**Kick-off: round autonomous base for delivery robots**

Regional hospital groups are tendering for robots that carry linen, meals and samples between wards. The integrators who bid build their own cabinets and need a round, self-driving chassis to put them on. We will supply it, 1,000 a year.

**Load and travel**
- Payload 60 kg, its centre up to 300 mm above the deck and up to 50 mm off centre.
- 1 m/s on the level. Ramps of 1 in 12, door sills of 8 mm and lift gaps of 35 mm, all fully loaded. Floors are mopped wet.
- At most 500 mm wide and 310 mm high. It turns on the spot within a 520 mm circle.
- At most 31 kg without payload, for a two-person lift.

**Power**
- Four hours' work at an average of 160 W.
- Cabinets take 25.6 V nominal, up to 60 W.
- A technician changes the battery from above with hand tools, within ten minutes.

**Safety**
- It detects legs over at least 210 degrees at the front, and also stairs and overhanging bed frames.
- An emergency stop cuts drive power without software, takes a 200 N push, and halts the loaded base within 0.7 m from 1 m/s on the level.

**Fixed interfaces**
- Cabinets bolt down with four M6 screws: 127 mm either side of centre and 127 mm behind it, and 58.5 mm either side and 126.5 mm ahead.
- The hospitals' charging docks have two contacts on the centre line, 64 and 92 mm above the floor, and a 38 kHz infrared beacon.

**Money and means**
Aim for €1,900 a base, assembled, with at most €150,000 of tooling. We cut, bend and assemble sheet metal; moulded and cast parts come from outside. We have no welders and will not hire any. Assembly is done by two people with hand tools.

## Design

**What the ramp asks of each wheel**

1. The worst mass is 28 kg of base plus 60 kg of payload. On 1 in 12 the slope pulls with 72 N, and 2 % rolling resistance adds 17 N. On tyres of 82.5 mm radius that is 89 / 2 × 0.0825 = 3.7 N m a wheel. Pulling away at 0.25 m/s² raises it to 4.6 N m.

**Turning inside its own circle**

2. Two driven wheels stand on the drum's diameter, 333 mm apart, with four castors around them, so the base turns about its own centre. A single steered drive wheel loses: it needs a steering motor too, and one tyre must then pull all 89 N.

**Grip with and without a cabinet**

3. With wheels and castors all rigid, a hollow in the floor unloads a driven tyre. Springing each wheel on its own fails too. At a friction of 0.25 each tyre needs about 180 N, so 360 N for the pair, but the empty base weighs only 275 N and would be lifted.
4. So each side gets a rocker, with the drive wheel 80 mm ahead of its pivot and the rear castor behind it. The payload itself presses the tyre down.
5. A coil spring on the rocker's nose adds load even when the base is empty: 0.74 N/mm × (135 − 82.6) mm = 39 N, acting 128 mm from the pivot. With a centred payload a tyre then bears 170 to 190 N, depending on how the castors are swung, and empty about 100 N (estimates).
6. Polyurethane buffers stop the rocker at 5.3° each way. Backing over the foot of a 1 in 12 ramp needs 155 / 12 over 235 mm, or 3.1°.

**A motor in 48 mm**

7. Only 48 mm lie between a frame plate and the tyre, and the rocker takes 25 of them. A geared motor there would push into the battery's space. A direct-drive outer-rotor motor inside the wheel needs none of that room. It is rated at 5 N m with 13 N m peak, and 835 degrees a second gives 1.2 m/s. The two-channel driver gives 15 A a channel; the motor is rated at 5 A.
8. The worst case is a load off centre to the back and to one side, with the front castors about to lift. The tyre on that side then bears about 300 N and the rear castor 270 N. At the axle's flats that is 300 × 37 / 246 mm³ = 45 MPa, in C45. Two 6002 bearings, each with a static rating near 2.8 kN, share the load. The tyre's middle lies 70.5 mm outside the frame plate and the castor's swivel 11 mm inside its outer face, so the pivot's 12 mm 42CrMo4 journal sees (300 × 70.5 − 270 × 11) / 170 = 107 MPa.

**A frame without welds**

9. Two bent S235 wheel plates, 3 mm thick, stand with tabs in slots of a 4 mm bottom plate. Two 4 mm bridges and the pivot shaft tie them together. Clinch nuts let two people build it with hand tools. Stamping dies for these plates would compete with the shells' moulds for the tooling money.
10. A 40 mm roller on the centre line hangs 4 mm above the floor and meets a sill first. It climbs 4 mm of the 8 and raises the castors by 4 × 205 / 275 = 3 mm, which leaves them 5. Two standoffs beside its fork carry the blow up into the castor bridge.

**Seeing out from under a cabinet**

11. The deck belongs to the cabinet, so the lidar looks out through a slot around the front. It hangs head down from the deck, which keeps the slot's floor closed. The slot's back wall leaves about 240° clear.
12. One depth camera behind the rim's window watches the floor for drops. Another, in a sloping scoop, looks up for bed frames. The scoop's lens passes infrared only, so that camera gives depth but no colour picture.

**Deck, hatch and shell**

13. The deck is 5 mm 6061-T6. In steel of that thickness it would weigh 3.2 kg more and take the base to 31.2 kg. With the load 50 mm forward, each front cabinet screw puts about 205 N on the deck. Even if a strip 60 mm wide carried it alone to the front post, 58.5 mm away, it would see 205 × 58.5 / 250 mm³ = 48 MPa.
14. The 164 × 112 mm pack drops through a 170 mm square hatch. A cut corner lets it through the tray one way round only.
15. The drum is two ABS mouldings with 3 mm walls that close round the frame. Thermoformed skins would need separate screw lugs and slot walls. The whole tooling budget over three years is €50 a base, so moulds are worth pricing.

**Energy, docking and the stop**

16. The lithium iron phosphate pack holds 25.6 V × 25 Ah = 640 Wh. The cabinet's outlet gives 3 A, or 77 W.
17. Two sprung brass contacts stand 6 mm proud and can travel 10, so the shell meets the dock before they bottom. Three receivers above them follow the beacon.
18. The stop button opens a loop that feeds the contactor, the precharge, the driver's enable input and two brake relays. The relays short the motor windings, which brakes the wheels without software. Spring-applied brakes would also hold the base on a ramp. They cost money and room, but each drive wheel must get one, with a release by hand so that a dead base can still be pushed. The motor fills the wheel; whether a brake fits between rocker and tyre, 129.5 and 144 mm from the centre line and so 14.5 mm apart, is still to be checked.

**Leads that move or come apart**

19. Each motor lead leaves through the hollow axle and makes a slack loop to its relay. Grommets protect leads where they pass round holes in the frame. Lidar, front camera and voice leads stay on the deck and end in one 26-way plug, reached through the hatch.

**Making it, 1,000 a year**
- Frame, tray and brackets: laser-cut and, where needed, bent. Hole patterns change without new tools.
- Shells: injection moulded, with slides for the lugs and 0.55° of draft on the slot.
- Wheel hubs: gravity die cast in A356. Covers: die cast in A380. Bearing seats are turned in the same chucking as the surfaces that must run true with them.
- Rockers: milled from 6061 bar. Axles, posts and pivot parts: turned.
- Bought: motor parts, bearings, tyres, castors, battery, driver, computer, sensors, relays and fasteners.

**Putting it together**
1. Join the bridges, pivot shaft and wheel plates. Fit the buffers and relays.
2. Squeeze each spring onto its guide, hang the rocker nose down, then fit the castors.
3. Build the wheels in a hand-worked guided press, against the magnets' pull, and clamp them in the rockers.
4. Add the bottom plate, driver, loaded tray and posts.
5. Close the shells and plug in their leads from above.
6. Lower the deck with its sensors. Fit the deck plug, battery, strap and cover.

For service the battery comes out through the hatch. The deck lifts off once its plug and screws are out.

**Check against the brief**
- Size: met. 450 mm wide (limit 500), 281 mm high (310), and a 471 mm turning circle over the stop button (520).
- Mass: 28 kg as modelled; with the larger pack about 29.5 kg, which leaves 1.5 kg for the brakes. To be weighed with both in place.
- Payload of 60 kg: the stresses worked above are low against yield: 45 of about 300 MPa in C45, 107 of 750 in 42CrMo4 if quenched and tempered, 48 of 240 in 6061-T6. Fatigue at notches and shocks from sills are still to be worked out; the whole frame is to be tested.
- Load centre: missed at the corner of the range. At 300 mm high and 50 mm back, the front castors lift at atan((60 × 30 + 21 × 80 − 1,010) / (60 × 476 + 21 × 50)) = 4.8°, which is the ramp itself. The base then rocks back onto its tail buffers. At that height the load must stay within 30 mm back; at 50 mm back it must stay below 150 mm. To lift these limits the rockers' pivot must move back, until the front castors stay down while pulling away up the ramp; how far has to be worked out, as the tyres lose load by it.
- Speed: met, 1.2 m/s for the 1 m/s asked.
- Ramp: torque met. With the load 50 mm to one side, the nearer wheel needs (89 / 2 + 61 × 50 / 333) × 0.0825 = 4.4 of its 5 N m, and 5.5 for a moment while pulling away, under the 13 N m peak. If brakes and pack bring the base to 31 kg, the 4.4 becomes about 4.55; that margin is thin, so the assumed 2 % rolling resistance must be measured first. Grip to be tested; an off-centre load may need a friction of about 0.31, and more once the pivot has moved back.
- Sills and gaps: to be tested. A sill taken at full speed may mark the fork and frame, so sills are taken slowly. Whether the integrators accept that is still to be asked; if not, fork and frame must be made stronger.
- Wet floors: the motors have lip seals; to be tested.
- Run time: missed as the pack ages; to be tested with a new one. 640 / 160 = 4.0 h takes all that a new pack holds, with no reserve for ageing. To last until the usual 80 % is left, it must hold 640 / 0.8 = 800 Wh; that adds about 1.5 kg, and the frame must make room for it.
- Cabinet supply and M6 pattern: met. 77 W for the 60 W asked; holes 127 mm either side and 127 mm behind, 58.5 mm either side and 126.5 mm ahead.
- View: met for legs, about 240° where 210° is asked. Drops and bed frames to be tested.
- Stop: power is cut by contacts alone. With shorted windings estimated at 167 N s/m, it halts in 88 × 1 / 167 + 0.03 = 0.56 m if the tyres do not slide; to be tested. The 200 N push on the button and the shell around it is to be tested.
- Dock: contact heights met, 64 and 92 mm; docking to be tested. The model names no frequency for the receivers, which must be 38 kHz types.
- Battery change: six screws and the pack's plugs, provided that the cabinet leaves the hatch within reach, which the integrators have yet to confirm; to be timed.
- Cost and tooling: not costed; parts, assembly and moulds must be priced against €1,900 and €150,000 before release. Laser-cut frame parts and bought castors serve it; the brakes and the larger pack add to it.

The weakest point is a stop on a ramp. Shorted windings slow the base but do not hold it, and it creeps down at up to (72 − 17) / 167 = 0.33 m/s. Until it has its brakes, it must keep off ramps, and be parked and switched off on the level.

**Not yet fit for ramps**

The brakes, the pivot's new place and the larger pack are not yet in the model that follows, and all three must be in it before release.

design.py (build123d, millimetres) builds the pieces and their assembly, and ends with product, the parts list, where each made piece names the folder of its shop programs. Its other words: bodies: what moves as one, the first standing still; joins: how the copies of a body hold; joints: a tree, each at 0 in the pose drawn; flexible: thin and springy; stops: copies that meet at the end of a range; rolls: how it runs on the floor; springs: their two ends; cables: drawn only; order: each copy with the way it comes from, and how far; show: about six seconds of the product at work; along: threaded on before the wire is fixed; carries: the load of its use; yearly: how many are made in a year; spec: the ratings, loads, sizes and flows of such a product; drives: what moves each axis; tools: tool points with their payload. Part 1 of 3:

FILE: design.py
"""Round two-wheel base for delivery robots: 450 across, 28 kg, 60 kg on the deck. The front is -y."""

import math
from functools import cache

from build123d import *


SIDES = (-1, 1)
FRONT, REAR = SIDES
ON_END = (Align.CENTER, Align.CENTER, Align.MIN)
HANGING = (Align.CENTER, Align.CENTER, Align.MAX)
CLEAR = {2: 2.4, 3: 3.4, 4: 4.5, 5: 5.5, 6: 6.6}
CLEAR_COARSE = {3: 3.6, 4: 4.8}  # ISO 273 coarse, over the lugs of the moulded shells, whose shrinkage scatters
PITCH = {2: 0.4, 3: 0.5, 4: 0.7, 5: 0.8, 6: 1, 8: 1, 22: 1}
CLINCH = {3: (4.2, 6.3, 1.5), 4: (5.4, 7.9, 2), 5: (6.4, 8.7, 2), 6: (8.7, 11, 4)}  # shank, body, height


def both(x, y):
    return [(s * x, y) for s in SIDES]


def corners(x, y, about=(0, 0)):
    return [(about[0] + s * x, about[1] + e * y) for s in SIDES for e in SIDES]


# Drum
DRUM_R, WALL = 225, 3
INNER_R = DRUM_R - WALL
COVE = WALL / 2  # in the corners where two walls of a shell meet, those of the slot too
SKIRT_Z, TOP_Z, EDGE_SLOPE = 34, 276, 0.1
DRAFT = math.tan(math.radians(0.55))  # on the slot's floor and ceiling and on the lugs' backs
SLOT_FLOOR, SLOT_CEILING, LIP_ROUND, SLOT_BLEND = 192.5, 232, 2, 10  # SLOT_BLEND: where the back wall turns out to the drum
SLOT_BACK = [(31, -138), (101, -85), (213, -33), (229, -9)]  # right half of the slot's back wall
NOTCH_Y, NOTCH_LEAN = SLOT_BACK[0][1] - 2, 4  # the lidar's notch in the back wall starts here, and its sides lean
SCOOP_Z, SCOOP_SLOPE, SCOOP_FLAT, SCOOP_R = 166.5, 45, 32, 50
IR_X, IR_D, IR_UP = (-24.5, 2.5, 24.5), 9.5, 9.5  # IR_UP: along the scoop's slope
LAMP_Z, LAMP_D = 145, 6
OVAL_Z, OVAL_W, OVAL_H, OVAL_FLANGE = 251.5, 48, 24, 2
BLANK_ANGLES, BLANK_SUNK = (-76, -38, 38, 76), 1
RECESS_W, RECESS_Z, RECESS_DEPTH = 28, (61, 259), 0.8
SERVICE_AT, SERVICE_Z, SERVICE_SIZE, SERVICE_PITCH = 37, 212, (68, 32, 1), 58  # SERVICE_AT: from the wall's outer end
FITTING_HOLE = 8.2
LAP_L, LAP_T, LAP_PLAY = 3, 1.4, 0.2  # lap joint of the shells
FOOT_LUGS = [(45, 206), (185, 100)]  # lugs on the bottom plate
LUG_H, LUG_T, RIB_T, LUG_ROOT, INSERT_L = 7, 2, 1.8, 16, {3: 5, 4: 6}  # boss, tab, rib and inserts of a lug
POCKET_W, POCKET_H, POCKET_Z = 104, 38, 246  # pocket for the rear panel
STOP_ANGLE, STOP_Z, DISH_R, DISH_DEPTH, DISH_SLOPE = 128, 225, 22, 12, 30  # dish of the stop button, whose head stands 10 proud of the drum
VENT_X, VENT_Z, VENT_SIZE, VENT_PITCH, VENTS = 62, 150, (50, 4), 9, 6  # rear vents

# Deck and hatch cover
DECK_T, DECK_PLAY = 5, 0.7
DECK_R = INNER_R - DECK_PLAY
DECK_Z = TOP_Z - DECK_T
DECK_KEYS = [(207.5, -80.5), (221, -27)]  # corners that clock the deck in the rim
PAYLOAD_HOLES = both(127, 127) + both(58.5, -126.5)
OPTION_HOLES = both(149, 86)
MIC_HOLES = both(149, -86)
POST_XY, REAR_POST_XY, FRONT_POST_Y = (110, 63.5), (123, 152), -127
POSTS = corners(*POST_XY) + both(*REAR_POST_XY)
DECK_M5_SUNK = POSTS + [(0, FRONT_POST_Y)]
SENSOR_HOLES = both(42.5, -150) + both(42.5, -197)
TOP_LUG_X, TOP_LUG_Y, TOP_ROOT_Y = 205, {FRONT: 18, REAR: 35}, {FRONT: -16, REAR: 38}
VOICE_HOLES = [(-167, -63.5), (-176, -79)]
CLIP_STUDS = both(67, -157)
STUDS = CLIP_STUDS + both(97, 151)  # the rear pair is spare
COVER_W, COVER_T, COVER_GAP = 208, 3, 2
COVER_HOLES = corners(95, 59)
HATCH_W, HATCH_R = 170, 12  # opening under the cover for the battery, the fuses and the superstructure's plugs
GASKET_BORE, GASKET_W, GASKET_T = HATCH_W + 1, 5, 3  # foam round the opening, squeezed by a third down to the cover's spacers

# Wheels
TRACK, TYRE_R, TYRE_W = 333, 82.5, 45
CASTER_X, CASTER_Y, CASTER_R, CASTER_W, TREAD_W, TREAD_SEAM_R = 85, 140, 31.75, 48, 12, 27
CASTER_TRAIL, CASTER_H, CASTER_HOLES, CASTER_PLATE = 15, 95, (32, 20), (78, 54, 3)
HELPER_Y, HELPER_Z, HELPER_R, HELPER_W = -195, 24, 20, 18

# Lidar
LIDAR_Y, LIDAR_W, LIDAR_Z, HOOD_Z, HOOD_R, HOOD_CAP = -167, 60, 226, 194.5, (25, 27), 2.5
LIDAR_HOLES = corners(22, 20, (0, LIDAR_Y))

# Frame
STEEL_T, BRIDGE_T = 3, 4
BASE_Z, BASE_T, BASE_R = 36, 4, 220
FLOOR_Z = BASE_Z + BASE_T
WEB_X, FRAME_TOP, FRAME_END = 93, 184, 171
WEB_OUT = WEB_X + STEEL_T
SHELF_Z = CASTER_H + BRIDGE_T
REAR_BRIDGE_Z, REAR_BRIDGE_Y = 130, 76
REAR_SHELF_Z = REAR_BRIDGE_Z + BRIDGE_T
HORN_Y, FENCE_Y, SEAT_OUT, FLANGE_OUT = 106, 80, 130, 141
FOOT_X, FOOT_END, FEET = 108, 115, [(-53, -23), (20, 40)]
TABS, TAB_PLAY = [(-70, -56), (43, 57)], 0.25  # the wheel plates' tabs stand in slots of the bottom plate
TONGUE_YS = (-FRONT_POST_Y, 162)
FORK_STANDOFFS = both(33, HELPER_Y + 9)  # beside the helper wheel's fork: they carry its load up into the castor bridge
BRIDGE_NOSE = (120, 45, 21)  # over these standoffs: half width at its root and at its tip, length
AXLE_WAY = (101, 38)  # notch beside each wheel, for the clamp's screws and the axle: from x, wide
WEB_GROMMETS = [(88, 153), (128, 163)]  # for the driver's leads, and for the release switch's
CHEEK_T, CHEEK_X, CHEEK_HOLES = 2, HELPER_W / 2 + 0.5, both(13, 21)
CHEEK_L, CHEEK_BEND_R = 44, 3
FORK_SLOT = (2 * (CHEEK_X + CHEEK_T + CHEEK_BEND_R) + 1, 10)  # in the bottom plate: width, radius of its corners
HELPER_PIN, HELPER_SPIGOT = 8, 5.95
TRAY_Z = FRAME_TOP + STEEL_T
POST_AF, POST_TAP, POST_RELIEF = 13, 14, 2
DECK_POST, FRONT_POST = (DECK_Z - TRAY_Z, 6, 11), (DECK_Z - SHELF_Z, 5, 14)  # length, the stud's thread, the stud's length

# Suspension
# On each side a rocker carries the drive wheel ahead of its pivot and the rear castor behind it, so the payload presses the tyres down.
# A preloaded coil spring on each rocker's nose moves weight from the castors onto the tyre, with or without a payload.
# The body stands on the front castors, the springs and the pivot line, which lies well back and high, so that it doesn't rear.
PIVOT_Y, PIVOT_Z = 80, 100
ARM_W, ARM_BOSS_R, ARM_X = 25, 14, CASTER_X + CASTER_HOLES[0]
ARM_OUT = ARM_X + ARM_W / 2
ARM_NOSE, ARM_TAIL, ARM_UNDER, NOSE_TOP, TAIL_TOP = -62, 168, TYRE_R - 5.5, 100.4, PIVOT_Z + ARM_BOSS_R
SHOE_T, SHOE_SIZE = 6, (85, 56)
SHOE_TOP = CASTER_H + SHOE_T
PIVOT_D, PIVOT_AF, SHAFT_TAP = 12, 17, 17
BUSH_BORE, BUSH_D, BUSH_L, BUSH_FLANGE, END_PLAY = 16, 20, 10, (24, 2), 0.1
SLEEVE_END, PIVOT_WASHER = ARM_OUT + BUSH_FLANGE[1] + END_PLAY, (6.6, 22, 2)
SHAFT_END = SLEEVE_END - 1
CLAMP_HOLES, CLAMP_SIZE, CLAMP_TAP = corners(6.5, 12.5), (ARM_W, 38, 10), 12  # screws tightened to 3 N m
BUFFER_D, BUFFER_H, BUFFER_STUD = 15, 10, 6
PILLAR_Y, PILLAR_L, TAIL_BUFFERS = -48, 60, both(ARM_X, CASTER_Y)
ARM_SPRING, SPRING_GUIDE = (20, 1.6, 14.5, 135), (8.4, BUFFER_D, PILLAR_L)  # spring: outer, wire, coils, free length; guide, over the stop pillar: bore, outside, length
SPRING_SEAT_D, SPRING_SEAT_DEPTH = ARM_SPRING[0] + 1, 2  # pocket in the nose, whose floor also meets the buffer
SPRING_FOOT, SPRING_HEAD = NOSE_TOP - SPRING_SEAT_DEPTH, FRAME_TOP - STEEL_T
ARM_SWING = 5.3  # each way to a buffer; the foot or crest of a 5 degree ramp asks 3.3

# Hub motor, about its own axis with +z outward
RIM_R, LIP_R, LIP_T, HUB_BORE_R, BOSS_R = 65, 67, 3, 57, 20
HALF = TYRE_W / 2
RIM_END = HALF - LIP_T
BEARING_BORE, BEARING_D, BEARING_W, BEARING_Z = 15, 32, 9, 10
BEARING_SEAT, JOURNAL, PRESS = BEARING_D - 0.02, BEARING_BORE - 0.01, 0.03  # N7 for the rings that turn, g6 for those that stand; PRESS: of stator, seal and bushes
RELIEF_D, RELIEF_DEPTH, SEAL_D, ENCODER_W, SPIGOT_R = 24, 0.8, 23, 6, HUB_BORE_R - 0.03
MAGNET_Z, CORE_HALF, CORE_R, AIR_GAP, BACK_IRON = 12, 11, 50.5, 0.5, 3.6
COVER_SCREW_R, COVER_SCREWS, COVER_TAP, SPIGOT_H = 61, 6, 9, 2.5
STATOR_SEAT, AXLE_BORE, AXLE_FLATS = 20, 8, 12
COLLAR_D, COLLAR_Z = 24, (-8, -6)  # the stator is pressed up to it
WAVE_WASHER, WAVE_GAP = (15.2, 20, 0.7), 0.5  # squeezed into its gap, it takes up the end play of both bearings
SEAT_START = WAVE_GAP - BEARING_Z
HUB_CAP_R, HUB_STEP = 57, 0.6
AXLE_SHOULDER = ARM_OUT - TRACK / 2
AXLE_END = AXLE_SHOULDER - ARM_W
LEAD_SLOT, KEY_SIZE, KEY_Z, KEYWAY_DEPTH = (6, -8.5, 2), (5, 5, 12), 2, 3
LEAD_D, LEAD_BUSH = 5, (8.8, 8)  # the bush as sold: the bore squeezes its wall by a fifth
POLES, TEETH = 20, 18

# Battery and electrics
BATTERY, BATTERY_Y, BATTERY_KEY, BATTERY_PLAY = (164, 112, 175), -20, 14, 1  # BATTERY_KEY: its cut corner
CRADLE_T, CRADLE_H, CRADLE_HOLES = 1.5, 22, corners(46, 40, (0, BATTERY_Y))
PAD_X, PAD_SIZE, PAD_T, PAD_R = 66, (24, 100), 6, 4
BATTERY_Z = FLOOR_Z + CRADLE_T + PAD_T * 2 / 3  # the strap squeezes the pads by a third
BATTERY_TOP = BATTERY_Z + BATTERY[2]
POWER_XY, DATA_XY, HANDLE = (-44, 20), (44, 20), (120, 18, 32)
STRAP_W, STRAP_HOLES = 36, both(9, 53)
UNIT_HOLES, UNIT_T, STUD_X = both(36, 0), 3, 22
FUSE_XY, RESISTOR_XY, FLANGE_UNIT, RELAY_YZ = (-46, 75), (-66, 54), (122, 8), (10, 153)
RESISTOR_HOLES, RESISTOR_STUD_X = both(18, 0), 7
FUSE_H, CONTACTOR_H, CONVERTER_H, RESISTOR_H, RELAY = 22, 46, 22, 16, (60, 34, 36)
CHOPPER_Y, CHOPPER, CHOPPER_HOLES, CHOPPER_STUDS = 58, (100, 32, 30), both(57, 0), (-41, -19)
DECK_SOCKET_Y, DECK_SOCKET, DECK_SOCKET_HOLES = -87, (44, 18, 22), both(28, 0)  # on the tray, under the hatch's front edge
DRIVER_Y, DRIVER, TERMINAL_Z = 124, (130, 97, 31), 17
DRIVER_HOLES = corners(70.5, 24, (0, DRIVER_Y + 16))
COMPUTER_XY, COMPUTER = (-50, 130), (100, 84, 42)
COMPUTER_HOLES = corners(32, 30, COMPUTER_XY)
LEAD_PLUGS = {"USB": ((12, 4.5), (16, 8, 28)), "HDMI": ((14, 4.5), (20, 10, 28)), "Ethernet": ((11.7, 8), (14, 11, 22)), "Battery": ((18, 8), (22, 12, 18)),
              "Deck": ((26, 7), (38, 14, 38))}  # nose, grip
PLUG_NOSE = 9
COMPUTER_PORTS = {"scoop camera": ("USB", 97, 197), "front camera": ("USB", 114, 197), "voice": ("USB", 133, 197), "lidar": ("Ethernet", 97, 209),
                  "controller": ("USB", 97, 221), "rear USB": ("USB", 114, 221), "rear HDMI": ("HDMI", 133, 221)}  # on its left face: kind, y, z
BOARD_XY, BOARD, BOARD_T, BOARD_Z = (61, 108), (80, 132), 1.6, FRAME_TOP + 10
BOARD_HOLES = corners(35.5, 61.5) + both(35.5, 10)
PLUGS = {"supply": (-28, -44), "coil": (-15, -44), "lidar": (-3, -44), "driver": (9.5, -44), "relays": (-30, -18), "usb": (-33, -4), "button": (32, -24), "jack": (32, -8),
         "precharge": (-20, -58), "pack": (-11, -58), "payload link": (3, -58), "payload power": (18, -58),
         "contacts": (22, 46), "converter": (6, 46), "stop": (-25, 38), "release": (-24, 30), "dock": (-6, 59), "lamp": (24, 59)}
DOCK_Y, DOCK_Z, DOCK_BOARD, DOCK_BOSSES, DOCK_PLUG_AT = 211, 124, (76, 28), both(32, -7), (-14, -7)
DOCK_EYES, DOCK_EYE_D = [(x, 8) for x in (-22, 0, 22)], 7
PANEL_Y, PANEL_T, PANEL_HOLES, PORT_X, PORT_D, PORT_L = 194, 3, both(50, 181), (34, -34), 22, 22
SWITCH_BODY, SWITCH_BUSH, KNOB = (30, 30, 44), 7, (20, 6, 14)  # the release switch, between the ports
PANEL_HOLE = 22.3  # IEC 60947-5-1
TRAY_GROMMETS, GROMMET = [(-30, 54), (9, 76), (68, 181), (10.5, WEB_GROMMETS[1][0])], (11, 14, 18)  # bore, hole, lips
CARRIER_Y, CARRIER, CARRIER_HOLES, CARRIER_TAP = 185, (30, 25, 66), both(9, 194), 11
# the pins can sink 4 below the drum, so a dock or a wall meets the shell and the bottom plate's rim behind it, and the carrier bears only the springs' 25 N
CONTACT_Z, CONTACT_D, CONTACT_STEM, CONTACT_PROUD = (64, 92), 14, 7, 6
CONTACT_TIP, CONTACT_TRAVEL = DRUM_R + CONTACT_PROUD, CONTACT_PROUD + 4
CONTACT_POCKET, CONTACT_SPRING = (11, 12), (10, 0.8, 7, 31)  # pocket: across, deep; spring: outer, wire, coils, free length
BRACKET_Z, CAMERA_Y, CAMERA_HOLES = DECK_Z - STEEL_T, -204, corners(10, 7)
SCOOP_CAMERA, SCOOP_CAMERA_BACK, SCOOP_CAMERA_HOLES = (66, 13, 12), 18, both(22, 0)  # SCOOP_CAMERA_BACK: under the scoop's floor
SCOOP_BOSS_Y, SCOOP_BOSSES, LAMP_L = -213, both(25, 138), 10
EYE_Z, CLIP_MOUTH = 258, 2.4
ANTENNA_Z, ANTENNA_ANGLE, ANTENNA_JACKS, JACK_H = 256, 146, [(-74, 124), (-10, 124)], 8  # the jacks stand on the computer

# Screw patterns
CASTERS = corners(CASTER_X, CASTER_Y)
CASTER_SCREWS = [p for at in CASTERS for p in corners(*CASTER_HOLES, at)]
FRAME_FEET = [p for ends in FEET for p in both(FOOT_X, sum(ends) / 2)]
BRIDGE_SCREWS, REAR_BRIDGE_SCREWS = both(ARM_X, -CASTER_Y), corners(ARM_X, 23, (0, CASTER_Y))
FRONT_TONGUE, REAR_TONGUE = [(0, FRONT_POST_Y)] + FORK_STANDOFFS, [(0, y) for y in TONGUE_YS]
CHEEK_SCREWS = corners(*CHEEK_HOLES[1][::-1], (0, HELPER_Y))
FLANGE_SCREWS = [p for dy, _ in UNIT_HOLES for p in both(FLANGE_UNIT[0], FLANGE_UNIT[1] + dy)]
RELAY_SCREWS = [(RELAY_YZ[0] + dy, RELAY_YZ[1]) for dy, _ in UNIT_HOLES]
TRAY_UNIT_SCREWS = [(x + dx, y) for (x, y), holes in ((FUSE_XY, UNIT_HOLES), (RESISTOR_XY, RESISTOR_HOLES), ((0, DECK_SOCKET_Y), DECK_SOCKET_HOLES)) for dx, _ in holes]
CHOPPER_SCREWS = [(x, CHOPPER_Y) for x, _ in CHOPPER_HOLES]
TRAY_NUTS = TRAY_UNIT_SCREWS + STRAP_HOLES + PANEL_HOLES
BOARD_SCREWS = [(BOARD_XY[0] + x, BOARD_XY[1] + y) for x, y in BOARD_HOLES]


# ---------------------------------------------------------------- skin

def side_view(x=0):
    return Plane.YZ.offset(x)


def front_view(y=0):
    """Sketch x and y are the product's x and z; the normal points to the front."""
    return Plane.XZ.offset(-y)


def on_drum(angle):
    """Turns what lies at the front of the drum round to that angle."""
    return Rot(0, 0, angle)


def scoop_face(depth=0):
    """The scoop's sloping floor: x across, y up the slope."""
    slope = math.radians(SCOOP_SLOPE)
    return Plane((0, -DRUM_R, SCOOP_Z), (1, 0, 0), (0, -math.sin(slope), math.cos(slope))).offset(-depth)


def service_face():
    """The slot's back wall at the service plate, looking out."""
    inner, outer = (Vector(*p, SERVICE_Z) for p in SLOT_BACK[1:3])
    along = (outer - inner).normalized()
    return Plane(outer - along * SERVICE_AT, along, (along.Y, -along.X, 0))


def lying(edges):
    return [e for e in edges if abs(e.tangent_at(0.5).Z) < 0.9]


def on_circle(edge, r):
    return abs(math.hypot(edge.position_at(0.5).X, edge.position_at(0.5).Y) - r) < 0.01


def drum_half(side):
    with BuildPart() as half:
        with BuildSketch(Plane.XZ):
            Polygon((0, SKIRT_Z), (INNER_R, SKIRT_Z), (DRUM_R, SKIRT_Z + EDGE_SLOPE), (DRUM_R, TOP_Z - EDGE_SLOPE), (INNER_R, TOP_Z), (0, TOP_Z), align=None)
        revolve(axis=Axis.Z, revolution_arc=180 * side)
    return half.part


@cache
def lidar_slot(grown=0):
    reach = DRUM_R + 15
    with BuildPart() as slot:
        with BuildSketch() as plan:
            Polygon((-reach, -reach), (reach, -reach), (reach, SLOT_BACK[-1][1]), *SLOT_BACK[::-1], *[(-x, y) for x, y in SLOT_BACK], (-reach, SLOT_BACK[-1][1]), align=None)
            fillet([plan.vertices().sort_by_distance(p)[0] for p in both(*SLOT_BACK[2])], SLOT_BLEND)
            if grown:
                offset(amount=grown, kind=Kind.INTERSECTION)
        extrude(amount=TOP_Z)
        with BuildSketch(side_view()):
            ends = [(y, DRAFT * (y + DRUM_R) - grown) for y in (-reach, 0)]
            Polygon(*[(y, SLOT_FLOOR + dz) for y, dz in ends], *[(y, SLOT_CEILING - dz) for y, dz in ends[::-1]], align=None)
        extrude(amount=reach, both=True, mode=Mode.INTERSECT)
        if grown:
            fillet([e for e in lying(slot.edges()) if abs(e.center().X) < reach and e.center().Y > -DRUM_R], COVE + grown)
    return slot.part


@cache
def scoop(grown=0):
    face = scoop_face()
    with BuildPart() as dish:
        with BuildSketch(Plane(face.origin, face.x_dir, -face.y_dir)):
            with Locations((0, 1.5 * SCOOP_R)):
                RectangleRounded(2 * (SCOOP_FLAT + SCOOP_R + grown), 3 * SCOOP_R + 2 * grown, SCOOP_R + grown)
        extrude(amount=60, both=True)
        split(bisect_by=Plane.XY.offset(SLOT_FLOOR + 5), keep=Keep.BOTTOM)
    return dish.part


def shell_room(side):
    """All that lies inside a shell's wall."""
    with BuildPart() as room:
        Cylinder(INNER_R, TOP_Z + 60, align=ON_END)
        if side == FRONT:
            add([lidar_slot(WALL), scoop(WALL)], mode=Mode.SUBTRACT)
            on_drum_wall = lambda e: on_circle(e, INNER_R) and e.center().Y < 0 and SKIRT_Z < e.center().Z < TOP_Z
            behind_scoop = lambda e: e.center().Y < LIDAR_Y and abs(e.center().Z - SLOT_FLOOR + WALL) < 1
            fillet([e for e in room.edges() if on_drum_wall(e) or behind_scoop(e)], COVE)
    return room.part


def lug_room(side, seat, way):
    """From the lugs' backs, which have draft toward the seam, to well beyond their seat. way: 1 over the bottom plate, -1 under the deck."""
    with BuildPart() as room:
        with BuildSketch(side_view()):
            backs = [(y, seat + way * (LUG_H + DRAFT * side * (y - (side * FOOT_LUGS[1][1] if way > 0 else TOP_LUG_Y[side])))) for y in (-DRUM_R, DRUM_R)]
            Polygon(*backs, (DRUM_R, seat - way * 60), (-DRUM_R, seat - way * 60), align=None)
        extrude(amount=DRUM_R, both=True)
    return room.part


def lug(side, at, root_y, seat, way, d):
    """A boss for a heat-set insert, on a ribbed tab from the shell's wall; the boss's end and the insert bear on the plate together"""
    at, root = Vector(at), Vector(math.sqrt((INNER_R + 1) ** 2 - root_y**2), root_y)
    r, deep = d + 1, LUG_H + 2
    beside, along_wall = (Vector(0, 0, 1).cross(v).normalized() for v in (root - at, root))
    back = Plane.XY.offset(seat + way * deep)
    free = deep - LUG_H + LUG_T - (DRAFT * (abs(at.Y) - FOOT_LUGS[1][1]) if way > 0 else 0)
    with BuildPart() as part:
        with BuildSketch(back):
            Polygon(at - beside * (r - 1), root - along_wall * LUG_ROOT / 2, root + along_wall * LUG_ROOT / 2, at + beside * (r - 1), align=None)
        extrude(amount=free, dir=(0, 0, -way))
        with BuildSketch(back):
            with Locations(at):
                Circle(r)
        extrude(amount=-way * deep, taper=1)
        with BuildSketch(back):
            with Locations(Pos(at) * Rot(0, 0, math.degrees(math.atan2((root - at).Y, (root - at).X)))):
                Rectangle((root - at).length + 2, RIB_T, align=(Align.MIN, Align.CENTER))
        extrude(amount=-way * (deep - 1), taper=1)
        with Locations(Location((at.X, at.Y, seat), (90 - 90 * way, 0, 0))):
            Cone((d + 1) / 2, (d + 0.96) / 2, deep, align=ON_END, mode=Mode.SUBTRACT)
        add(lug_room(side, seat, way), mode=Mode.INTERSECT)
        Cylinder(INNER_R + 1, TOP_Z, align=ON_END, mode=Mode.INTERSECT)
    return part.part


def shell_lugs(side):
    """Four lugs over the bottom plate and two under the deck."""
    right = [lug(side, (x, side * y), side * y * (INNER_R + 1) / math.hypot(x, y), FLOOR_Z, 1, 4) for x, y in FOOT_LUGS]
    right.append(lug(side, (TOP_LUG_X, TOP_LUG_Y[side]), TOP_ROOT_Y[side], DECK_Z, -1, 3))
    return right + [one.mirror(Plane.YZ) for one in right]


def foot_lug_holes(side):
    return [p for x, y in FOOT_LUGS for p in both(x, side * y)]


def screw_bosses(y, spots):
    """Bosses for 2.9 mm tapping screws, from the face at y out to the drum's wall"""
    length = math.sqrt(INNER_R**2 - spots[0][0] ** 2) - abs(y)
    with BuildPart() as bosses:
        with Locations(*[Location((x, y, z), (math.copysign(90, -y), 0, 0)) for x, z in spots]):
            Cone(3, 3.15, length + 1, align=ON_END)
            Cone(2.4 / 2, 2.25 / 2, length + 1, align=ON_END, mode=Mode.SUBTRACT)
    return bosses.part


def oval_punch(angle):
    with BuildPart() as punch:
        with BuildSketch(front_view(-INNER_R + 4)):
            with Locations((0, OVAL_Z)):
                SlotOverall(OVAL_W, OVAL_H)
        extrude(amount=90)
    return on_drum(angle) * punch.part


def deck_keys(play=0):
    with BuildSketch() as keys:
        for x, y in DECK_KEYS:
            with Locations((0, y - play)):
                Rectangle(2 * (x + play), -y, align=(Align.CENTER, Align.MIN))
    return keys.sketch


def lidar_way():
    """Through the slot's ceiling and the apex of its back wall."""
    half, apex = SLOT_BACK[0]
    front, back, top = LIDAR_Y - LIDAR_W / 2 - 1, apex + 10, TOP_Z + 60
    floor, ceiling = (lambda y: SLOT_FLOOR + DRAFT * (y + DRUM_R)), (lambda y: SLOT_CEILING - DRAFT * (y + DRUM_R))
    with BuildPart() as way:
        with BuildSketch():
            right = [(half - 0.5, front), (half, NOTCH_Y), (half + (back - NOTCH_Y) * math.tan(math.radians(NOTCH_LEAN)), back)]
            Polygon(*right, *[(-x, y) for x, y in right[::-1]], align=None)
        extrude(amount=top)
        with BuildSketch(side_view()):
            Polygon((front, ceiling(front)), (NOTCH_Y, ceiling(NOTCH_Y)), (NOTCH_Y, floor(NOTCH_Y)), (back, floor(NOTCH_Y) - 0.3), (back, top), (front, top), align=None)
        extrude(amount=LIDAR_W, both=True, mode=Mode.INTERSECT)
    return way.part


def rim_notches():
    """Open toward the rear: the notches for the deck's keys, the rebate of the lap joint and the lidar's way through the ceiling."""
    with BuildPart() as notches:
        with BuildSketch(Plane.XY.offset(DECK_Z)):
            add(deck_keys(DECK_PLAY))
        extrude(amount=DECK_T + 60)
        with Locations(*both(INNER_R + LAP_T + LAP_PLAY - 1.5, 0)):
            Box(3, 2 * (LAP_L + LAP_PLAY), TOP_Z + 60, align=ON_END)
        add(lidar_way())
    return notches.part


@cache
def front_moulding():
    with BuildPart() as shell:
        add(drum_half(FRONT))
        add([lidar_slot(), scoop()], mode=Mode.SUBTRACT)
        fillet([e for e in shell.edges() if (on_circle(e, DRUM_R) or e.position_at(0.5).Y < SLOT_BACK[0][1] - 40) and SCOOP_Z - 1 < e.position_at(0.5).Z < SLOT_FLOOR + 3 and abs(e.position_at(0.5).Y) > 20], LIP_ROUND)
        back_wall = shell.faces().filter_by_position(Axis.Z, SLOT_FLOOR + 10, SLOT_CEILING - 10).filter_by(lambda f: f.center().Y < -1)
        fillet(lying(back_wall.edges()), COVE)
        split(bisect_by=Plane.YZ)
        mirror(about=Plane.YZ)
        add(shell_room(FRONT), mode=Mode.SUBTRACT)
        add(shell_lugs(FRONT))
        add(screw_bosses(SCOOP_BOSS_Y, SCOOP_BOSSES))
        add(rim_notches(), mode=Mode.SUBTRACT)
        add([oval_punch(a) for a in (0, *BLANK_ANGLES)], mode=Mode.SUBTRACT)
        with Locations(front_view(-INNER_R + 1) * Pos(0, LAMP_Z)):
            Cylinder(LAMP_D / 2 + 0.15, 6, align=ON_END, mode=Mode.SUBTRACT)
    return shell.part


def make_front_shell():
    with BuildPart() as shell:
        add(front_moulding())
        with Locations(*[scoop_face() * Pos(x, IR_UP) for x in IR_X]):
            Cylinder(IR_D / 2, 2 * WALL + 1, mode=Mode.SUBTRACT)
        with Locations(*[service_face() * Pos(s * SERVICE_PITCH / 2, 0) for s in SIDES]):
            Cylinder(FITTING_HOLE / 2, 2 * WALL + 1, mode=Mode.SUBTRACT)
    return shell.part


def side_recess():
    """The shallow field beside the right seam."""
    with BuildPart() as recess:
        with BuildSketch(side_view(INNER_R - 5)):
            with Locations((0, sum(RECESS_Z) / 2)):
                RectangleRounded(2 * RECESS_W, RECESS_Z[1] - RECESS_Z[0], 8)
        extrude(amount=90)
        split(bisect_by=Plane.XZ, keep=Keep.BOTTOM)
        Cylinder(DRUM_R - RECESS_DEPTH, TOP_Z, align=ON_END, mode=Mode.SUBTRACT)
    return recess.part


def panel_pocket(grown=0):
    mouth = PANEL_Y + PANEL_T + 0.5
    with BuildPart() as pocket:
        with BuildSketch(front_view(mouth)):
            with Locations((0, POCKET_Z)):
                RectangleRounded(POCKET_W + 2 * grown, POCKET_H + 2 * grown, 10 + grown)
        with BuildSketch(front_view(mouth + 60)):
            with Locations((0, POCKET_Z)):
                RectangleRounded(POCKET_W + 2 * grown + 4, POCKET_H + 2 * grown + 4, 12 + grown)
        loft(ruled=True)
    return pocket.part


def stop_face():
    """The floor of the stop button's dish, looking out."""
    return on_drum(STOP_ANGLE) * front_view(DISH_DEPTH - DRUM_R).location * Pos(0, STOP_Z)


def stop_dish(grown=0):
    slope, high = math.radians(DISH_SLOPE), DISH_DEPTH + 2
    floor_r = DISH_R + grown * math.tan(slope / 2)
    with BuildPart() as dish:
        with Locations(stop_face() * Pos(0, 0, -grown)):
            Cone(floor_r, floor_r + high / math.tan(slope), high, align=ON_END)
    return dish.part


@cache
def rear_moulding():
    with BuildPart() as shell:
        add(drum_half(REAR))
        add(shell_room(REAR), mode=Mode.SUBTRACT)
        add([panel_pocket(WALL) & drum_half(REAR), stop_dish(WALL) & Cylinder(INNER_R + 1, TOP_Z, align=ON_END, mode=Mode.PRIVATE)])
        add([panel_pocket(), stop_dish()], mode=Mode.SUBTRACT)
        fillet([e for e in shell.edges() if on_circle(e, INNER_R) and e.position_at(0.5).Y > 1 and SKIRT_Z + 1 < e.position_at(0.5).Z < TOP_Z - 1], COVE)
        add(shell_lugs(REAR))
        add(screw_bosses(DOCK_Y, [(x, DOCK_Z + z) for x, z in DOCK_BOSSES]))
        with Locations(*[(x, y, SKIRT_Z + 1) for x, y in both(INNER_R + LAP_T / 2, -LAP_L / 2)]):
            Box(LAP_T, LAP_L, TOP_Z - SKIRT_Z - 2, align=ON_END)
        add([side_recess(), side_recess().mirror(Plane.YZ)], mode=Mode.SUBTRACT)
        # vents, and the holes of the charging contacts and of the docking receivers over them
        with BuildSketch(front_view(DRUM_R + 1)):
            with Locations(*both(VENT_X, VENT_Z)), GridLocations(VENT_PITCH, 1, VENTS, 1):
                SlotOverall(*VENT_SIZE, rotation=90)
            with Locations(*[(0, z) for z in CONTACT_Z]):
                Circle(CONTACT_D / 2 + 1)
            with Locations(*[(x, DOCK_Z + z) for x, z in DOCK_EYES]):
                Circle(DOCK_EYE_D / 2)
        extrude(amount=25, mode=Mode.SUBTRACT)
    return shell.part


def make_rear_shell():
    with BuildPart() as shell:
        add(rear_moulding())
        with Locations(stop_face()):
            Cylinder(PANEL_HOLE / 2, 2 * WALL + 1, mode=Mode.SUBTRACT)
    return shell.part


def oval_cap(face_r):
    """A curved cap, 2 thick, whose flange is bonded to the inside of the rim; its origin lies on the rim's inner face."""
    def layer(grow, inner, outer, mode):
        with BuildPart() as band:
            with BuildSketch(front_view(6)):
                SlotOverall(OVAL_W + 2 * grow, OVAL_H + 2 * grow)
            extrude(amount=12)
            with BuildSketch():
                with Locations((0, INNER_R)):
                    Circle(outer)
                    Circle(inner, mode=Mode.SUBTRACT)
            extrude(amount=OVAL_H, both=True, mode=Mode.INTERSECT)
        return band.part, mode
    layers = [layer(OVAL_FLANGE, INNER_R - 1.6, INNER_R, Mode.ADD), layer(-0.25, INNER_R - 1, face_r, Mode.ADD), layer(-2, INNER_R - 3, face_r - 2, Mode.SUBTRACT)]
    with BuildPart() as cap:
        for band, mode in layers:
            add(band, mode=mode)
    return cap.part


def make_window():
    return oval_cap(DRUM_R)


def make_blank():
    return oval_cap(DRUM_R - BLANK_SUNK)


def make_infrared_lens():
    with BuildPart() as lens:
        with BuildSketch():
            RectangleRounded(2 * SCOOP_FLAT - 1, IR_D + 3, 3)  # strip behind the scoop
        extrude(amount=-1.5)
        with Locations(*[(x, 0) for x in IR_X]):
            Cylinder(IR_D / 2 - 0.25, WALL - 0.3, align=ON_END)
        with Locations(*[(x, 0, -1.5) for x in IR_X]):
            Cone(IR_D / 2 - 1.7, IR_D / 2 - 1.8, 2.5, align=ON_END, mode=Mode.SUBTRACT)
    return lens.part


def make_service_plate():
    with BuildPart() as plate:
        with BuildSketch():
            RectangleRounded(*SERVICE_SIZE[:2], 1.5)
            with Locations(*both(SERVICE_PITCH / 2, 0)):
                Circle(FITTING_HOLE / 2, mode=Mode.SUBTRACT)
        extrude(amount=SERVICE_SIZE[2])
    return plate.part


TOP_LUGS = [p for y in TOP_LUG_Y.values() for p in both(TOP_LUG_X, y)]
DECK_SUNK = [(DECK_M5_SUNK, 5, CLEAR[5]), (VOICE_HOLES, 3, CLEAR[3]), (TOP_LUGS, 3, CLEAR_COARSE[3])]  # places, screw, hole


def make_deck():
    with BuildPart() as deck:
        with BuildSketch():
            Circle(DECK_R)
            add(deck_keys())
            RectangleRounded(HATCH_W, HATCH_W, HATCH_R, mode=Mode.SUBTRACT)
            for spots, d in ((PAYLOAD_HOLES, 6), (OPTION_HOLES + SENSOR_HOLES + MIC_HOLES + STUDS, 4), (COVER_HOLES, 3)):
                with Locations(*spots):
                    Circle(d / 2, mode=Mode.SUBTRACT)
        extrude(amount=DECK_T)
        for spots, d, hole in DECK_SUNK:
            with Locations(*[(x, y, DECK_T) for x, y in spots]):
                CounterSinkHole(hole / 2, 1.12 * d, counter_sink_angle=90)
    return deck.part


def make_hatch_cover():
    with BuildPart() as cover:
        with BuildSketch():
            RectangleRounded(COVER_W, COVER_W, 1.5)
        extrude(amount=COVER_T)
        with Locations(*[(x, y, COVER_T) for x, y in COVER_HOLES]):
            CounterSinkHole(CLEAR[3] / 2, 1.12 * 3, counter_sink_angle=90)
    return cover.part


def make_hatch_gasket():
    with BuildPart() as gasket:
        with BuildSketch():
            RectangleRounded(GASKET_BORE + 2 * GASKET_W, GASKET_BORE + 2 * GASKET_W, HATCH_R + GASKET_W)
            RectangleRounded(GASKET_BORE, GASKET_BORE, HATCH_R, mode=Mode.SUBTRACT)
        extrude(amount=GASKET_T)
    return gasket.part


def make_tyre():
    with BuildPart() as tyre:
        with BuildSketch(Plane.XZ):
            with BuildLine():
                shoulder = TYRE_R - 12.5
                Polyline((shoulder, HALF), (LIP_R + 0.2, HALF), (LIP_R + 0.2, RIM_END), (RIM_R, RIM_END), (RIM_R, -RIM_END), (LIP_R + 0.2, -RIM_END), (LIP_R + 0.2, -HALF), (shoulder, -HALF))
                ThreePointArc((shoulder, -HALF), (TYRE_R, 0), (shoulder, HALF))
            make_face()
        revolve(axis=Axis.Z)
    return tyre.part


def make_caster_plate():
    """Mounting plate, upper ball race and king pin; the origin lies on the floor under the swivel."""
    with BuildPart() as plate:
        with BuildSketch(Plane.XY.offset(CASTER_H)):
            RectangleRounded(*CASTER_PLATE[:2], 6)
            with Locations(*corners(*CASTER_HOLES)):
                Circle(CLEAR[6] / 2, mode=Mode.SUBTRACT)
        extrude(amount=-CASTER_PLATE[2])
        with Locations((0, 0, CASTER_H)):
            Cylinder(22, 10, align=HANGING)
            Cylinder(6, 30, align=HANGING)
    return plate.part


def make_caster_body():
    top, width = CASTER_H - 10, CASTER_W - 2 * TREAD_W - 1
    with BuildPart() as body:
        with BuildSketch(side_view()):
            with Locations((-CASTER_TRAIL, CASTER_R)):
                Circle(25)
            Polygon((-CASTER_TRAIL - 23, CASTER_R + 9), (-CASTER_TRAIL + 20, CASTER_R - 14), (16, 52), (16, top - 10), (-16, top - 10), align=None)
        extrude(amount=width / 2, both=True)
        with Locations((0, 0, top)):
            Cylinder(21, 7, align=HANGING)
            Cylinder(17, 18, align=HANGING)
            Cylinder(6.05, 20.5, align=HANGING, mode=Mode.SUBTRACT)
        with Locations(side_view() * Pos(-CASTER_TRAIL, CASTER_R)):
            Cylinder(4.05, CASTER_W, mode=Mode.SUBTRACT)
    return body.part


def make_caster_wheels():
    with BuildPart() as pair:
        with Locations(*[(0, 0, s * (CASTER_W - TREAD_W) / 2) for s in SIDES]):
            Cylinder(CASTER_R, TREAD_W)
        fillet(pair.edges().filter_by(GeomType.CIRCLE), 3)
        Cylinder(4, CASTER_W - TREAD_W)
        # seam between each wheel's tread and its centre
        with BuildSketch(*[Plane.XY.offset(s * CASTER_W / 2) for s in SIDES]):
            Circle(TREAD_SEAM_R + 0.4)
            Circle(TREAD_SEAM_R - 0.4, mode=Mode.SUBTRACT)
        extrude(amount=0.6, both=True, mode=Mode.SUBTRACT)
    return pair.part


def make_helper_wheel():
    with BuildPart() as wheel:
        Cylinder(HELPER_R, HELPER_W)
        fillet(wheel.edges().filter_by(GeomType.CIRCLE), 1)
        Hole(8.1 / 2)
    return wheel.part


def make_lidar():
    """The square body, which hangs head down, with the bearing of the mirror's motor."""
    with BuildPart() as lidar:
        with BuildSketch(Plane.XY.offset(LIDAR_Z)):
            RectangleRounded(LIDAR_W, LIDAR_W, 3)
        extrude(amount=BRACKET_Z - LIDAR_Z)
        with Locations((0, 0, LIDAR_Z)):
            Cylinder(3.05, 12, align=ON_END, mode=Mode.SUBTRACT)
        with Locations(*[(x, y - LIDAR_Y, BRACKET_Z) for x, y in LIDAR_HOLES]):
            Hole(3 / 2, 9)
    return lidar.part


def make_lidar_hood():
    """The dark cone through which the beam leaves, and the spine behind it."""
    with BuildPart() as hood:
        with Locations((0, 0, HOOD_Z)):
            Cone(*HOOD_R, LIDAR_Z - HOOD_Z, align=ON_END)
        fillet(hood.edges().sort_by(Axis.Z)[0], 1.5)
        # seam of the end cap
        with BuildSketch(Plane.XY.offset(HOOD_Z + HOOD_CAP)):
            Circle(HOOD_R[1])
            Circle(HOOD_R[0] - 0.4, mode=Mode.SUBTRACT)
        extrude(amount=0.5, mode=Mode.SUBTRACT)
        with Locations((0, LIDAR_W / 2 - 6, HOOD_Z)):
            Box(LIDAR_W, 10, LIDAR_Z - HOOD_Z, align=ON_END)
        with Locations((0, 0, HOOD_Z + 2)):
            Cylinder(18, LIDAR_Z - HOOD_Z, align=ON_END, mode=Mode.SUBTRACT)
    return hood.part


# ---------------------------------------------------------------- frame

def bent(points, thick, inner=None):
    """The section of a bent strip along a middle line; the inner radius is one thickness unless it is given."""
    with BuildSketch() as section:
        with BuildLine():
            FilletPolyline(*points, radius=(inner or thick) + thick / 2)
        trace(line_width=thick)
    return section.sketch


def make_bottom_plate():
    """Both drive wheels and all castors come out downward through it."""
    with BuildPart() as plate:
        with BuildSketch() as outline:
            Circle(BASE_R)
            for x, y in corners(CASTER_X, CASTER_Y):
                with Locations(Pos(x, y) * Rot(0, 0, math.degrees(math.atan2(y, x)))):
                    Circle(60, mode=Mode.SUBTRACT)
                    Rectangle(80, 76, align=(Align.MIN, Align.CENTER), mode=Mode.SUBTRACT)
            with Locations((0, HELPER_Y + CHEEK_L / 2 + FORK_SLOT[1])):
                RectangleRounded(FORK_SLOT[0], 2 * CHEEK_L, FORK_SLOT[1], align=(Align.CENTER, Align.MAX), mode=Mode.SUBTRACT)
            fillet([v for v in outline.vertices() if abs(math.hypot(v.X, v.Y) - BASE_R) < 0.01 and abs(v.Y) > 1], 3)
            with Locations(*both(TRACK / 2, 0)):
                RectangleRounded(TYRE_W + 7, 2 * TYRE_R + 5, 14, mode=Mode.SUBTRACT)
            with Locations(*both((AXLE_WAY[0] + TRACK / 2) / 2, 0)):
                RectangleRounded(TRACK / 2 - AXLE_WAY[0], AXLE_WAY[1], 5, mode=Mode.SUBTRACT)
            with Locations((0, BATTERY_Y)):
                RectangleRounded(72, 96, 10, mode=Mode.SUBTRACT)
            for start, end in TABS:
                with Locations(*both(WEB_X + STEEL_T / 2, (start + end) / 2)):
                    Rectangle(STEEL_T + 2 * TAB_PLAY, end - start + 2 * TAB_PLAY, mode=Mode.SUBTRACT)
            for spots, d in ((FRAME_FEET + FRONT_TONGUE + REAR_TONGUE, CLEAR[5]), (foot_lug_holes(FRONT) + foot_lug_holes(REAR), CLEAR_COARSE[4]), (CARRIER_HOLES, CLEAR[4]),
                             (CHEEK_SCREWS + CRADLE_HOLES + CHOPPER_SCREWS, 4)):
                with Locations(*spots):
                    Circle(d / 2, mode=Mode.SUBTRACT)
        extrude(amount=BASE_T)
    return plate.part


def on_right(spots):
    return [p for p in spots if p[0] > 0]

def make_right_wheel_plate():
    """Its front seat lies on the castor bridge; the rear one stands higher, over the rocker's castor."""
    t, mid = STEEL_T, WEB_X + STEEL_T / 2
    low, high, front_horn, rear_horn = FLOOR_Z + 2 * t, FRAME_TOP - 2 * t, SHELF_Z + 2 * t, REAR_SHELF_Z + 2 * t
    (front_tab, rear_tab), (front_foot, rear_foot), lobe, relief = TABS, FEET, HORN_Y - 5, low + 1.5
    with BuildPart() as plate:
        with BuildSketch(side_view(WEB_X)) as web:
            Polygon((-FRAME_END, high), (-FRAME_END, front_horn), (-HORN_Y, front_horn), (-HORN_Y, front_horn + 4), (-lobe, front_horn + 4), (-lobe, 72), (front_tab[0], 58),
                    (front_tab[0], BASE_Z), (front_tab[1], BASE_Z), (front_tab[1], relief), (front_foot[0], relief), (front_foot[0], low), (front_foot[1], low), (front_foot[1], relief),
                    (rear_foot[0], relief), (rear_foot[0], low), (rear_foot[1], low), (rear_foot[1], relief), (rear_tab[0], relief), (rear_tab[0], BASE_Z), (rear_tab[1], BASE_Z),
                    (rear_tab[1], FLOOR_Z + 1), (70, low), (70, 66), (lobe, 84), (lobe, rear_horn + 4), (HORN_Y, rear_horn + 4), (HORN_Y, rear_horn), (FRAME_END, rear_horn), (FRAME_END, high), align=None)
            fillet([v for v in web.vertices() if any(abs(v.Y - horn - 4) < 0.01 for horn in (front_horn, rear_horn))], 2)
            chamfer(web.vertices().group_by(Axis.Y)[0], 1)
            with Locations((-14, 96)):
                RectangleRounded(80, 60, 14, mode=Mode.SUBTRACT)
            with Locations((-118, 142)):
                RectangleRounded(60, 34, 12, mode=Mode.SUBTRACT)
            for spots, d in (([(PIVOT_Y, PIVOT_Z)], PIVOT_D), (WEB_GROMMETS, GROMMET[1]), (RELAY_SCREWS, 4)):
                with Locations(*spots):
                    Circle(d / 2, mode=Mode.SUBTRACT)
        extrude(amount=t)
        flanges = [(FLOOR_Z, low + 1, FOOT_END, ends) for ends in FEET]
        flanges += [(FRAME_TOP - t, high - 1, FLANGE_OUT, (-FRAME_END, FRAME_END)), (SHELF_Z, front_horn + 1, SEAT_OUT, (-FRAME_END, -HORN_Y)), (REAR_SHELF_Z, rear_horn + 1, SEAT_OUT, (HORN_Y, FRAME_END))]
        for z, root, out, (start, end) in flanges:
            extrude(front_view(start) * bent([(mid, root), (mid, z + t / 2), (out, z + t / 2)], t), amount=end - start, dir=(0, 1, 0))
        chamfer(plate.edges().filter_by(Axis.Z).group_by(Axis.X)[-1], 8)
        holes = [(FLOOR_Z, FRAME_FEET, CLINCH[5][0]), (SHELF_Z, corners(ARM_X, CASTER_HOLES[1], (0, -CASTER_Y)), CLINCH[6][0]), (SHELF_Z, BRIDGE_SCREWS, CLINCH[5][0]),
                 (REAR_SHELF_Z, REAR_BRIDGE_SCREWS, CLINCH[5][0]), (FRAME_TOP - t, POSTS, CLINCH[6][0]), (FRAME_TOP - t, FLANGE_SCREWS, CLINCH[4][0]), (FRAME_TOP - t, [(ARM_X, PILLAR_Y)], CLEAR[4]),
                 (REAR_SHELF_Z, TAIL_BUFFERS, CLEAR[4])]
        for z, spots, d in holes:
            with Locations(*[(x, y, z) for x, y in on_right(spots)]):
                Cylinder(d / 2, t, align=ON_END, mode=Mode.SUBTRACT)
    return plate.part


def make_left_wheel_plate():
    with BuildPart() as plate:
        add(make_right_wheel_plate())
        mirror(about=Plane.YZ, mode=Mode.REPLACE)
    return plate.part


def make_caster_bridge():
    """Carries the front castors and the deck's front post, and backs the helper wheel with its nose; its fence stiffens it."""
    t, edge, (root, tip, nose) = BRIDGE_T, -FRAME_END - 5, BRIDGE_NOSE
    with BuildPart() as bridge:
        section = bent([(-FENCE_Y - t / 2, CASTER_H - 32), (-FENCE_Y - t / 2, CASTER_H + t / 2), (-HORN_Y, CASTER_H + t / 2)], t)
        extrude(side_view() * section, amount=WEB_X - 1, both=True)
        with BuildSketch(Plane.XY.offset(CASTER_H)) as shelf:
            with Locations((0, 1 - HORN_Y)):
                RectangleRounded(2 * SEAT_OUT, 1 - HORN_Y - edge, 6, align=(Align.CENTER, Align.MAX))
            Polygon((-root, edge), (-tip, edge - nose), (tip, edge - nose), (root, edge), align=None)
            fillet(shelf.vertices().group_by(Axis.Y)[0], 6)
        extrude(amount=t)
        front = [p for p in CASTER_SCREWS if p[1] < 0]
        for spots, d in (([p for p in front if abs(p[0]) > WEB_X], CLEAR[6]), ([p for p in front if abs(p[0]) < WEB_X], CLINCH[6][0]), (FRONT_TONGUE, CLEAR[5])):
            with Locations(*[(x, y, CASTER_H) for x, y in spots]):
                Cylinder(d / 2, t, align=ON_END, mode=Mode.SUBTRACT)
        with Locations(*[Location((x, y, CASTER_H), (180, 0, 0)) for x, y in BRIDGE_SCREWS]):
            CounterSinkHole(CLEAR[5] / 2, 1.12 * 5, t, counter_sink_angle=90)
    return bridge.part


def make_rear_bridge():
    """Carries and cools the motor driver; a buffer hangs from it over each rocker's tail."""
    with BuildPart() as bridge:
        with BuildSketch() as outline:
            half = [(WEB_X - 1, REAR_BRIDGE_Y), (WEB_X - 1, HORN_Y - 1), (SEAT_OUT, HORN_Y - 1), (SEAT_OUT, FRAME_END + 5)]
            Polygon(*half, *[(-x, y) for x, y in half[::-1]], align=None)
            fillet(outline.vertices(), 6)
            for spots, d in ((REAR_BRIDGE_SCREWS, CLEAR[5]), (DRIVER_HOLES + TAIL_BUFFERS, 4)):
                with Locations(*spots):
                    Circle(d / 2, mode=Mode.SUBTRACT)
        extrude(amount=BRIDGE_T)
        with Locations(*[(x, y, BRIDGE_T) for x, y in REAR_TONGUE]):
            CounterSinkHole(CLEAR[5] / 2, 1.12 * 5, counter_sink_angle=90)
    return bridge.part


def make_helper_cheek():
    """The right half of the helper wheel's fork, about the wheel's centre on the floor."""
    t, mid = CHEEK_T, CHEEK_X + CHEEK_T / 2
    with BuildPart() as cheek:
        section = bent([(mid, FLOOR_Z - 6), (mid, FLOOR_Z + t / 2), (CHEEK_HOLES[0][1] + 6, FLOOR_Z + t / 2)], t, CHEEK_BEND_R)
        extrude(front_view() * section, amount=CHEEK_L / 2, both=True)
        with BuildSketch(side_view(CHEEK_X)):
            with BuildLine():
                Polyline((-6, HELPER_Z - 4), (-CHEEK_L / 2, FLOOR_Z - 6), (CHEEK_L / 2, FLOOR_Z - 6), (6, HELPER_Z - 4))
                ThreePointArc((6, HELPER_Z - 4), (0, HELPER_Z - 7.2), (-6, HELPER_Z - 4))
            make_face()
            with Locations((0, HELPER_Z)):
                Circle(6 / 2, mode=Mode.SUBTRACT)
        extrude(amount=t, dir=(1, 0, 0))
        with Locations(*[(x, y, FLOOR_Z) for y, x in CHEEK_HOLES]):
            Cylinder(CLEAR[4] / 2, t, align=ON_END, mode=Mode.SUBTRACT)
    return cheek.part


def make_helper_axle():
    with BuildPart() as axle:
        Cylinder(HELPER_PIN / 2, 2 * CHEEK_X)
        Cylinder(HELPER_SPIGOT / 2, 2 * (CHEEK_X + CHEEK_T))
        chamfer([axle.edges().sort_by(Axis.Z)[k] for k in (0, -1)], 0.3)
    return axle.part


def make_battery_cradle():
    """A pan with open corners that holds the foot of the pack."""
    t = CRADLE_T
    x, y = (v / 2 + BATTERY_PLAY + t / 2 for v in BATTERY[:2])
    with BuildPart() as cradle:
        for plane, reach, half in ((front_view(), x, y), (side_view(), y, x)):
            section = bent([(-reach, CRADLE_H), (-reach, t / 2), (reach, t / 2), (reach, CRADLE_H)], t)
            extrude(plane * section, amount=half - 3 * t, both=True)
        with Locations(*[(x, y - BATTERY_Y) for x, y in CRADLE_HOLES]):
            Cylinder(CLEAR[4] / 2, t, align=ON_END, mode=Mode.SUBTRACT)
    return cradle.part


def make_battery_pad():
    with BuildPart() as pad:
        with BuildSketch():
            RectangleRounded(*PAD_SIZE, PAD_R)
        extrude(amount=PAD_T)
    return pad.part


def make_battery_strap():
    """Presses the pack down on its pads; both screws lie under the hatch."""
    t = STEEL_T
    leg, foot, top = BATTERY_Y + BATTERY[1] / 2 + 1.5 + t / 2, TRAY_Z + t / 2, BATTERY_TOP + t / 2
    with BuildPart() as strap:
        section = bent([(leg - 26, top), (leg, top), (leg, foot), (STRAP_HOLES[0][1] + 8, foot)], t)
        extrude(side_view() * section, amount=STRAP_W / 2, both=True)
        with Locations(*[(x, y, TRAY_Z) for x, y in STRAP_HOLES]):
            Cylinder(CLEAR[4] / 2, t, align=ON_END, mode=Mode.SUBTRACT)
    return strap.part


def battery_outline(play=0):
    """The cut corner lets the pack through the tray one way round only."""
    with BuildSketch() as outline:
        Rectangle(BATTERY[0] + 2 * play, BATTERY[1] + 2 * play)
        chamfer(outline.vertices().sort_by_distance(BATTERY[:2])[0], BATTERY_KEY)
        fillet(outline.vertices(), 4)
    return outline.sketch


def make_tray():
    with BuildPart() as tray:
        with BuildSketch() as outline:
            half = [(96, -96), (119, -74), (119, -54), (104, -54), (104, 54), (119, 54), (119, 138), (133, 138), (133, 162), (84, 194)]
            Polygon(*half, *[(-x, y) for x, y in half[::-1]], align=None)
            fillet(outline.vertices(), 4)
            with Locations((0, BATTERY_Y)):
                add(battery_outline(BATTERY_PLAY), mode=Mode.SUBTRACT)
            for spots, d in ((POSTS, CLEAR[6]), (TRAY_NUTS, CLINCH[4][0]), (COMPUTER_HOLES, CLEAR[4]), (BOARD_SCREWS, CLINCH[3][0]), (TRAY_GROMMETS, GROMMET[1])):
                with Locations(*spots):
                    Circle(d / 2, mode=Mode.SUBTRACT)
        extrude(amount=STEEL_T)
    return tray.part


def hex_post(length, d, stud):
    """Hexagon bar: a stud below, M5 tapped above."""
    with BuildPart() as post:
        with BuildSketch():
            RegularPolygon(POST_AF / 2, 6, major_radius=False)
        extrude(amount=length)
        Cylinder(d / 2, stud, align=HANGING)
        chamfer(post.edges().sort_by(Axis.Z)[0], 0.6)
        Cylinder(d / 2, POST_RELIEF, align=HANGING, mode=Mode.SUBTRACT)
        Cylinder(d / 2 - 0.7 * PITCH[d], POST_RELIEF, align=HANGING)
        with Locations((0, 0, length)):
            Cylinder(5 / 2, POST_TAP, align=HANGING, mode=Mode.SUBTRACT)
            Cylinder(4.2 / 2, POST_TAP + 3, align=HANGING, mode=Mode.SUBTRACT)
    return post.part


def make_deck_post():
    return hex_post(*DECK_POST)


def make_front_post():
    """Stands on the castor bridge close behind the lidar, between the front payload holes."""
    return hex_post(*FRONT_POST)


def make_sensor_bracket():
    """Carries the lidar under the deck, and the camera on its tab."""
    t, tab = STEEL_T, 15
    with BuildPart() as bracket:
        with BuildSketch(Plane.XY.offset(BRACKET_Z)):
            with Locations((0, CAMERA_Y)):
                RectangleRounded(100, 66, 4, align=(Align.CENTER, Align.MIN))
                RectangleRounded(2 * (tab + t), 2 * (2 * t + 2), 1, mode=Mode.SUBTRACT)
            with Locations(*SENSOR_HOLES):
                Circle(CLEAR[4] / 2, mode=Mode.SUBTRACT)
        extrude(amount=t)
        section = bent([(CAMERA_Y + 12, BRACKET_Z + t / 2), (CAMERA_Y + t / 2, BRACKET_Z + t / 2), (CAMERA_Y + t / 2, OVAL_Z - 12)], t)
        extrude(side_view() * section, amount=tab, both=True)
        with Locations(*[(x, y, DECK_Z) for x, y in LIDAR_HOLES]):
            CounterSinkHole(CLEAR[3] / 2, 1.12 * 3, t, counter_sink_angle=90)
        with Locations(*[front_view(CAMERA_Y) * Pos(x, OVAL_Z + z) for x, z in CAMERA_HOLES]):
            Hole(2 / 2, t)
    return bracket.part


def scoop_camera_face():
    """Where the back of the scoop's camera lies."""
    return scoop_face(SCOOP_CAMERA_BACK).location * Pos(0, IR_UP)


def make_scoop_bracket():
    """Holds the depth camera behind the scoop's three windows; its two legs straddle the status lamp."""
    t, leg_y = STEEL_T, SCOOP_BOSS_Y + STEEL_T / 2
    top = (scoop_camera_face() * Pos(0, 8, -t / 2)).position
    knee_z = top.Z - (top.Y - leg_y) * math.tan(math.radians(SCOOP_SLOPE))
    with BuildPart() as bracket:
        section = bent([(top.Y, top.Z), (leg_y, knee_z), (leg_y, SCOOP_BOSSES[0][1] - 7)], t)
        extrude(side_view() * section, amount=SCOOP_CAMERA[0] / 2, both=True)
        with Locations(scoop_camera_face() * Pos(0, -5)):
            Box(20, 40, 60, align=(Align.CENTER, Align.MAX, Align.CENTER), mode=Mode.SUBTRACT)
        with Locations(*[scoop_camera_face() * Pos(p) for p in SCOOP_CAMERA_HOLES], *[front_view(SCOOP_BOSS_Y) * Pos(p) for p in SCOOP_BOSSES]):
            Cylinder(CLEAR[3] / 2, t, align=HANGING, mode=Mode.SUBTRACT)
    return bracket.part


def make_port_panel():
    t = PANEL_T
    with BuildPart() as panel:
        section = bent([(PANEL_HOLES[0][1] - 8, TRAY_Z + t / 2), (PANEL_Y + t / 2, TRAY_Z + t / 2), (PANEL_Y + t / 2, POCKET_Z + POCKET_H / 2 + 3)], t)
        extrude(side_view() * section, amount=POCKET_W / 2 + 4, both=True)
        fillet(panel.edges().filter_by(Axis.Y).group_by(Axis.Z)[-1], 4)
        with Locations(*[(x, y, TRAY_Z) for x, y in PANEL_HOLES]):
            Cylinder(CLEAR[4] / 2, t, align=ON_END, mode=Mode.SUBTRACT)
        with Locations(*[front_view(PANEL_Y) * Pos(x, POCKET_Z) for x in (*PORT_X, 0)]):
            Cylinder(PANEL_HOLE / 2, t, align=HANGING, mode=Mode.SUBTRACT)
    return panel.part


def make_contact_carrier():
    """Insulating block; the origin lies under the middle of its front face."""
    with BuildPart() as block:
        Box(*CARRIER, align=(Align.CENTER, Align.MIN, Align.MIN))
        with Locations(*[front_view(CARRIER[1]) * Pos(0, z - FLOOR_Z) for z in CONTACT_Z]):
            Cylinder(CONTACT_POCKET[0] / 2, CONTACT_POCKET[1], align=ON_END, mode=Mode.SUBTRACT)
            Cylinder((CONTACT_STEM + 0.2) / 2, CARRIER[1], align=ON_END, mode=Mode.SUBTRACT)
        with Locations(*[(x, y - CARRIER_Y) for x, y in CARRIER_HOLES]):
            Cylinder(4 / 2, CARRIER_TAP, align=ON_END, mode=Mode.SUBTRACT)
            Cylinder(3.3 / 2, CARRIER_TAP + 3, align=ON_END, mode=Mode.SUBTRACT)
    return block.part


CONTACT_NECK = CARRIER[1] + CONTACT_TRAVEL
CONTACT_TAP = 9
